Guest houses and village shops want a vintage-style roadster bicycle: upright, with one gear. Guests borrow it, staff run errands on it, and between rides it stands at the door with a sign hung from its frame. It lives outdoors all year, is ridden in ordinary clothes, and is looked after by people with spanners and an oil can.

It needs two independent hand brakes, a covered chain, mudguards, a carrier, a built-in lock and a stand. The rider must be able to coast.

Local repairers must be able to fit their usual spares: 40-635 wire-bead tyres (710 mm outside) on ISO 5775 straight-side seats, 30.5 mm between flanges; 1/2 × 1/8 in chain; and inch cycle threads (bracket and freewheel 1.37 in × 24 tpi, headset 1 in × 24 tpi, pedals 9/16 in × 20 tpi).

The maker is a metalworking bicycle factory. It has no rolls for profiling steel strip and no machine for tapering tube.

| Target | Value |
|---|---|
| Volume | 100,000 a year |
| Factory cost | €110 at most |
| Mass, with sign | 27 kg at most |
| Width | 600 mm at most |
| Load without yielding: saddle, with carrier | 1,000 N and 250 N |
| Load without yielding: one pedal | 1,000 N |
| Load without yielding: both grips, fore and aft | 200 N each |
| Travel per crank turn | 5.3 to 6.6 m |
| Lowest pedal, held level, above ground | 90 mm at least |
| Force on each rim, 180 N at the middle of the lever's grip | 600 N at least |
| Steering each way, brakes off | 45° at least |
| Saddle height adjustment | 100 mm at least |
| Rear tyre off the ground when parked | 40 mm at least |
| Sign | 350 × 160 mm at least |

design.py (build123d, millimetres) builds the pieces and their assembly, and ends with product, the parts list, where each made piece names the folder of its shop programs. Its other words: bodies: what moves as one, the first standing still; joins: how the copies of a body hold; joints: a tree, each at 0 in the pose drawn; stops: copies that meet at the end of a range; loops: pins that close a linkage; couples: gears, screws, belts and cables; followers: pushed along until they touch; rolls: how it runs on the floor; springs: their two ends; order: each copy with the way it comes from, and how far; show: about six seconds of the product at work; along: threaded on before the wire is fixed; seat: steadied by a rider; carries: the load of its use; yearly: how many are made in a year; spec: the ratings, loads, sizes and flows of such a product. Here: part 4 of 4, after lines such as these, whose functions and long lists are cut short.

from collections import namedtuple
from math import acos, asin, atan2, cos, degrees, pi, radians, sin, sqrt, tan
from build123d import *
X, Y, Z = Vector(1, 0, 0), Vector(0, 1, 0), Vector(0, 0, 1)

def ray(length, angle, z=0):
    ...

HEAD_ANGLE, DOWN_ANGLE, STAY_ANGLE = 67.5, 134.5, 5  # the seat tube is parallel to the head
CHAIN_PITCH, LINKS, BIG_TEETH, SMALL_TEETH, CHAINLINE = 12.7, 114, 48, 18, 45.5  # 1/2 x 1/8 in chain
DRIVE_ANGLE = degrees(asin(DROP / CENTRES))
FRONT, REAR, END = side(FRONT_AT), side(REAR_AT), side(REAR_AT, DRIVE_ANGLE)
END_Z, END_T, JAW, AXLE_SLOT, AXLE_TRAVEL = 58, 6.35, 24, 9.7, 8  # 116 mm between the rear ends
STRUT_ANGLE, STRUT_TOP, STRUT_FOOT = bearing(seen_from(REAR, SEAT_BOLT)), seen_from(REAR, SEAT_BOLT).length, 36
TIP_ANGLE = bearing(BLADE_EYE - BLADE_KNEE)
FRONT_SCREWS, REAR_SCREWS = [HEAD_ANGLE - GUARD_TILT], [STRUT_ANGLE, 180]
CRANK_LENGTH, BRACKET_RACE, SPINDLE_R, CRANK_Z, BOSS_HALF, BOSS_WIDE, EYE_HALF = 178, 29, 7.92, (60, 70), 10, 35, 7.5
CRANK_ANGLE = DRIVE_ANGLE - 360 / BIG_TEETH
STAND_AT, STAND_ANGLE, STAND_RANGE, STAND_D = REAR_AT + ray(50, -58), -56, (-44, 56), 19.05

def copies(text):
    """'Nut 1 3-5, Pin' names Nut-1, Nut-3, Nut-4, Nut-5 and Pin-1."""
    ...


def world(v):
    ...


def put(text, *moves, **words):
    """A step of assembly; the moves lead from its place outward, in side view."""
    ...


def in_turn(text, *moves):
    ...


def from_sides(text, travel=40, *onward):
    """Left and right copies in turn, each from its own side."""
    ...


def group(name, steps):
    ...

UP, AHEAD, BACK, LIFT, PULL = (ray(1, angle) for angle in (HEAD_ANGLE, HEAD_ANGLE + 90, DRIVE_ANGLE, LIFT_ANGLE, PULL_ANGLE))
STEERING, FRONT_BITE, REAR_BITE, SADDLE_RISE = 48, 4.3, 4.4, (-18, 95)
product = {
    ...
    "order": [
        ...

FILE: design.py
        *group("saddle", put("Saddle bridge") + in_turn("Saddle rail 1 2, @clamp, Clamp spacer 1 2", UP * -40)
               + from_sides("Saddle bolt 1, Nut M8 2, Saddle bolt 2, Nut M8 3", 110)
               + in_turn("Spring seat 1 2, Saddle spring 1 2, Saddle top", UP * 100)
               + put("Nose pin", Z * 150) + in_turn("Washer M6 5 6, Saddle screw 1 2", UP * -90)),
        # Line: rear end
        *put("Head cup 1", UP * -40), *put("Head cup 2", UP * 40), *put("@seat stays", ray(80, STRUT_ANGLE - 90)),
        *put("Ring lock", ray(80, STRUT_ANGLE - 90)), *in_turn("Spring washer 6 7, Lock bolt 1 2", ray(40, STRUT_ANGLE + 90)),
        *put("Rear mudguard", X * 400, turn={"at": REAR.position, "axis": world(Z), "angle": -80}),

        *in_turn("Spring washer 2, Guard screw 2", ray(-30, STRUT_ANGLE), X * 400),
        *put("Nut M5 8", ray(10, STRUT_ANGLE), ray(30, STRUT_ANGLE + 90), Z * 100),
        *in_turn("Spring washer 3, Guard screw 3", X * 45, Y * 40, Z * 100), *put("Nut M5 9", X * -15, Z * 100),
        *put("@rear pull", PULL * 38, Y * -100), *put("@rear wheel", BACK * (JAW + 5), ray(700, DRIVE_ANGLE - 90)),
        *put("@shoe c", X * 8, ray(60, -69), Z * 100), *put("@shoe d", X * 8, ray(60, -69), Z * -100),
        *put("Nut M5 3", X * 12, Y * -40, Z * 100), *put("Nut M5 4", X * 12, Y * -40, Z * -100), *from_sides("Shoe bolt 3 4"),
        # Drive
        *put("@case", BACK * -550, Z * -50), *put("Fixed cup", Z * -50),
        *in_turn("Bracket ball ring 2, Spindle, Bracket ball ring, Adjusting cup, Lockring, Left crank", Z * 160),
        *group("chainset", put("Right crank") + in_turn("Case disc, Chainwheel", Z * 40)), *put("@chainset", Z * -60),
        *put("Cotter 1", ray(-50, CRANK_ANGLE + 90), Z * 40), *in_turn("Washer M6 3, Nut M6 1", ray(20, CRANK_ANGLE + 90), Z * 40),
        *put("Cotter 2", ray(50, CRANK_ANGLE + 90), Z * -40), *in_turn("Washer M6 4, Nut M6 2", ray(-20, CRANK_ANGLE + 90), Z * -40),
        *put("Chain", in_place="threaded"), *put("@case tail", BACK * 150, Z * -80), *put("Case screw 1-5, Tail screw", Z * -60),
        # Stand and carrier
        *from_sides("Chain adjuster 1 2, Washer M6 1 2"), *put("@stand", BACK * 450), *from_sides("Spring washer M6 1 2, Stay bolt 1 2"),
        *in_turn("Adjuster cap 1 2, Adjusting nut 1 2", BACK * 400),
        *put("Seat pillar", UP * 220), *put("@carrier", ray(100, 30)),
        *from_sides("Clamp bolt, Nut M8, Carrier leg 1 2, Carrier bolt 1 2, Rear guard stay 1 2, Guard rivet 3 4, "
                    "Rear axle washer 1 2, Rear axle nut 1 2", 80), *from_sides("Nut M5 10 11", -15, Y * 100),
        # Front end
        *put("@fork", UP * -330), *in_turn("Head ball ring 2, Screwed race, Lamp bracket, Head locknut", UP * 50),
        *put("Front mudguard", X * -30, Y * -400, turn={"at": FRONT.position, "axis": world(Z), "angle": -50}),
        *in_turn("Spring washer, Guard screw", ray(-400, FRONT_SCREWS[0])), *put("@front wheel", ray(700, HEAD_ANGLE + TIP_ANGLE)),
        *from_sides("Front axle washer 1 2, Front guard stay 1 2, Guard rivet 1 2, Front axle washer 3 4, Front axle nut 1 2"),
        *put("@shoe a", UP * -8, AHEAD * 60, Z * 100), *put("@shoe b", UP * -8, AHEAD * 60, Z * -100),
        *put("Nut M5 1", UP * -12, AHEAD * 40, Z * 100), *put("Nut M5 2", UP * -12, AHEAD * 40, Z * -100), *from_sides("Shoe bolt 1 2"),
        # Controls
        *put("@handlebar", UP * 120), *put("Link pin 2", Z * -300),
        *group("upper crank", put("Swivel") + in_turn("Upper bell crank, Swivel washer", Z * -30)
               + group("pull rod", put("Rear pull rod") + put("Pull rod nut", UP * -50))
               + put("@pull rod", UP * 40) + put("Pull rod nut 2", UP * -30)),
        *in_turn("@upper crank, Pivot screw, Link pin, Lower bell crank, Bell crank spring, Pivot screw 2", Z * 30),
        *put("Long brake rod", Z * 33, Y * 120, Z * 300), *put("Nut M5 5", AHEAD * 80), *put("Nut M5 6", Y * -80),
        *put("Link pin 3 4", Z * 30), *put("Link pin 5", Z * -18, Y * -80), *put("Nut M5 7", Z * 30),
        *from_sides("@Left pedal, @Right pedal"), *put("@saddle", UP * 80), *put("Sign board", Z * 100), *put("Sign wire 1 2", in_place="tied"),
    ],
    "show": [
        {"move": {"stand": STAND_RANGE[1]}, "seconds": 0.8},
        {"move": {"cranks": 360, "left pedal": -360, "right pedal": -360}, "seconds": 3, "steady": True},
        {"move": {"steering": 25, "rear brake": 0}, "seconds": 0.6},
        {"move": {"steering": -25, "rear brake": 0}, "seconds": 0.9},
        {"move": {"steering": 0, "rear brake": 0}, "seconds": 0.5},
        {"move": {"front brake": FRONT_BITE, "rear brake": REAR_BITE}, "seconds": 0.5},
    ],
    "carries": [{"on": ["Saddle top-1"], "newtons": 1000}, {"on": copies("Carrier slat 1-3"), "newtons": 250}],
    "seat": "Saddle top-1",
    "spec": {
        "size": [1920, 540, 1050], "grams": 23700, "use": "bicycle, outdoor",
        # 15 N m at the wheel: a steady climb of 3%
        "work": [{"drive": "cranks", "by": "foot", "out": "rear wheel", "travel": 360 * BIG_TEETH / SMALL_TEETH, "newtons": 15000}],
        "loads": [{"joint": "front brake", "newtons": 180}, {"joint": "rear brake", "newtons": 180},
                  {"joint": "cranks", "newton_metres": CRANK_LENGTH}],  # 1,000 N on a pedal
    },
}
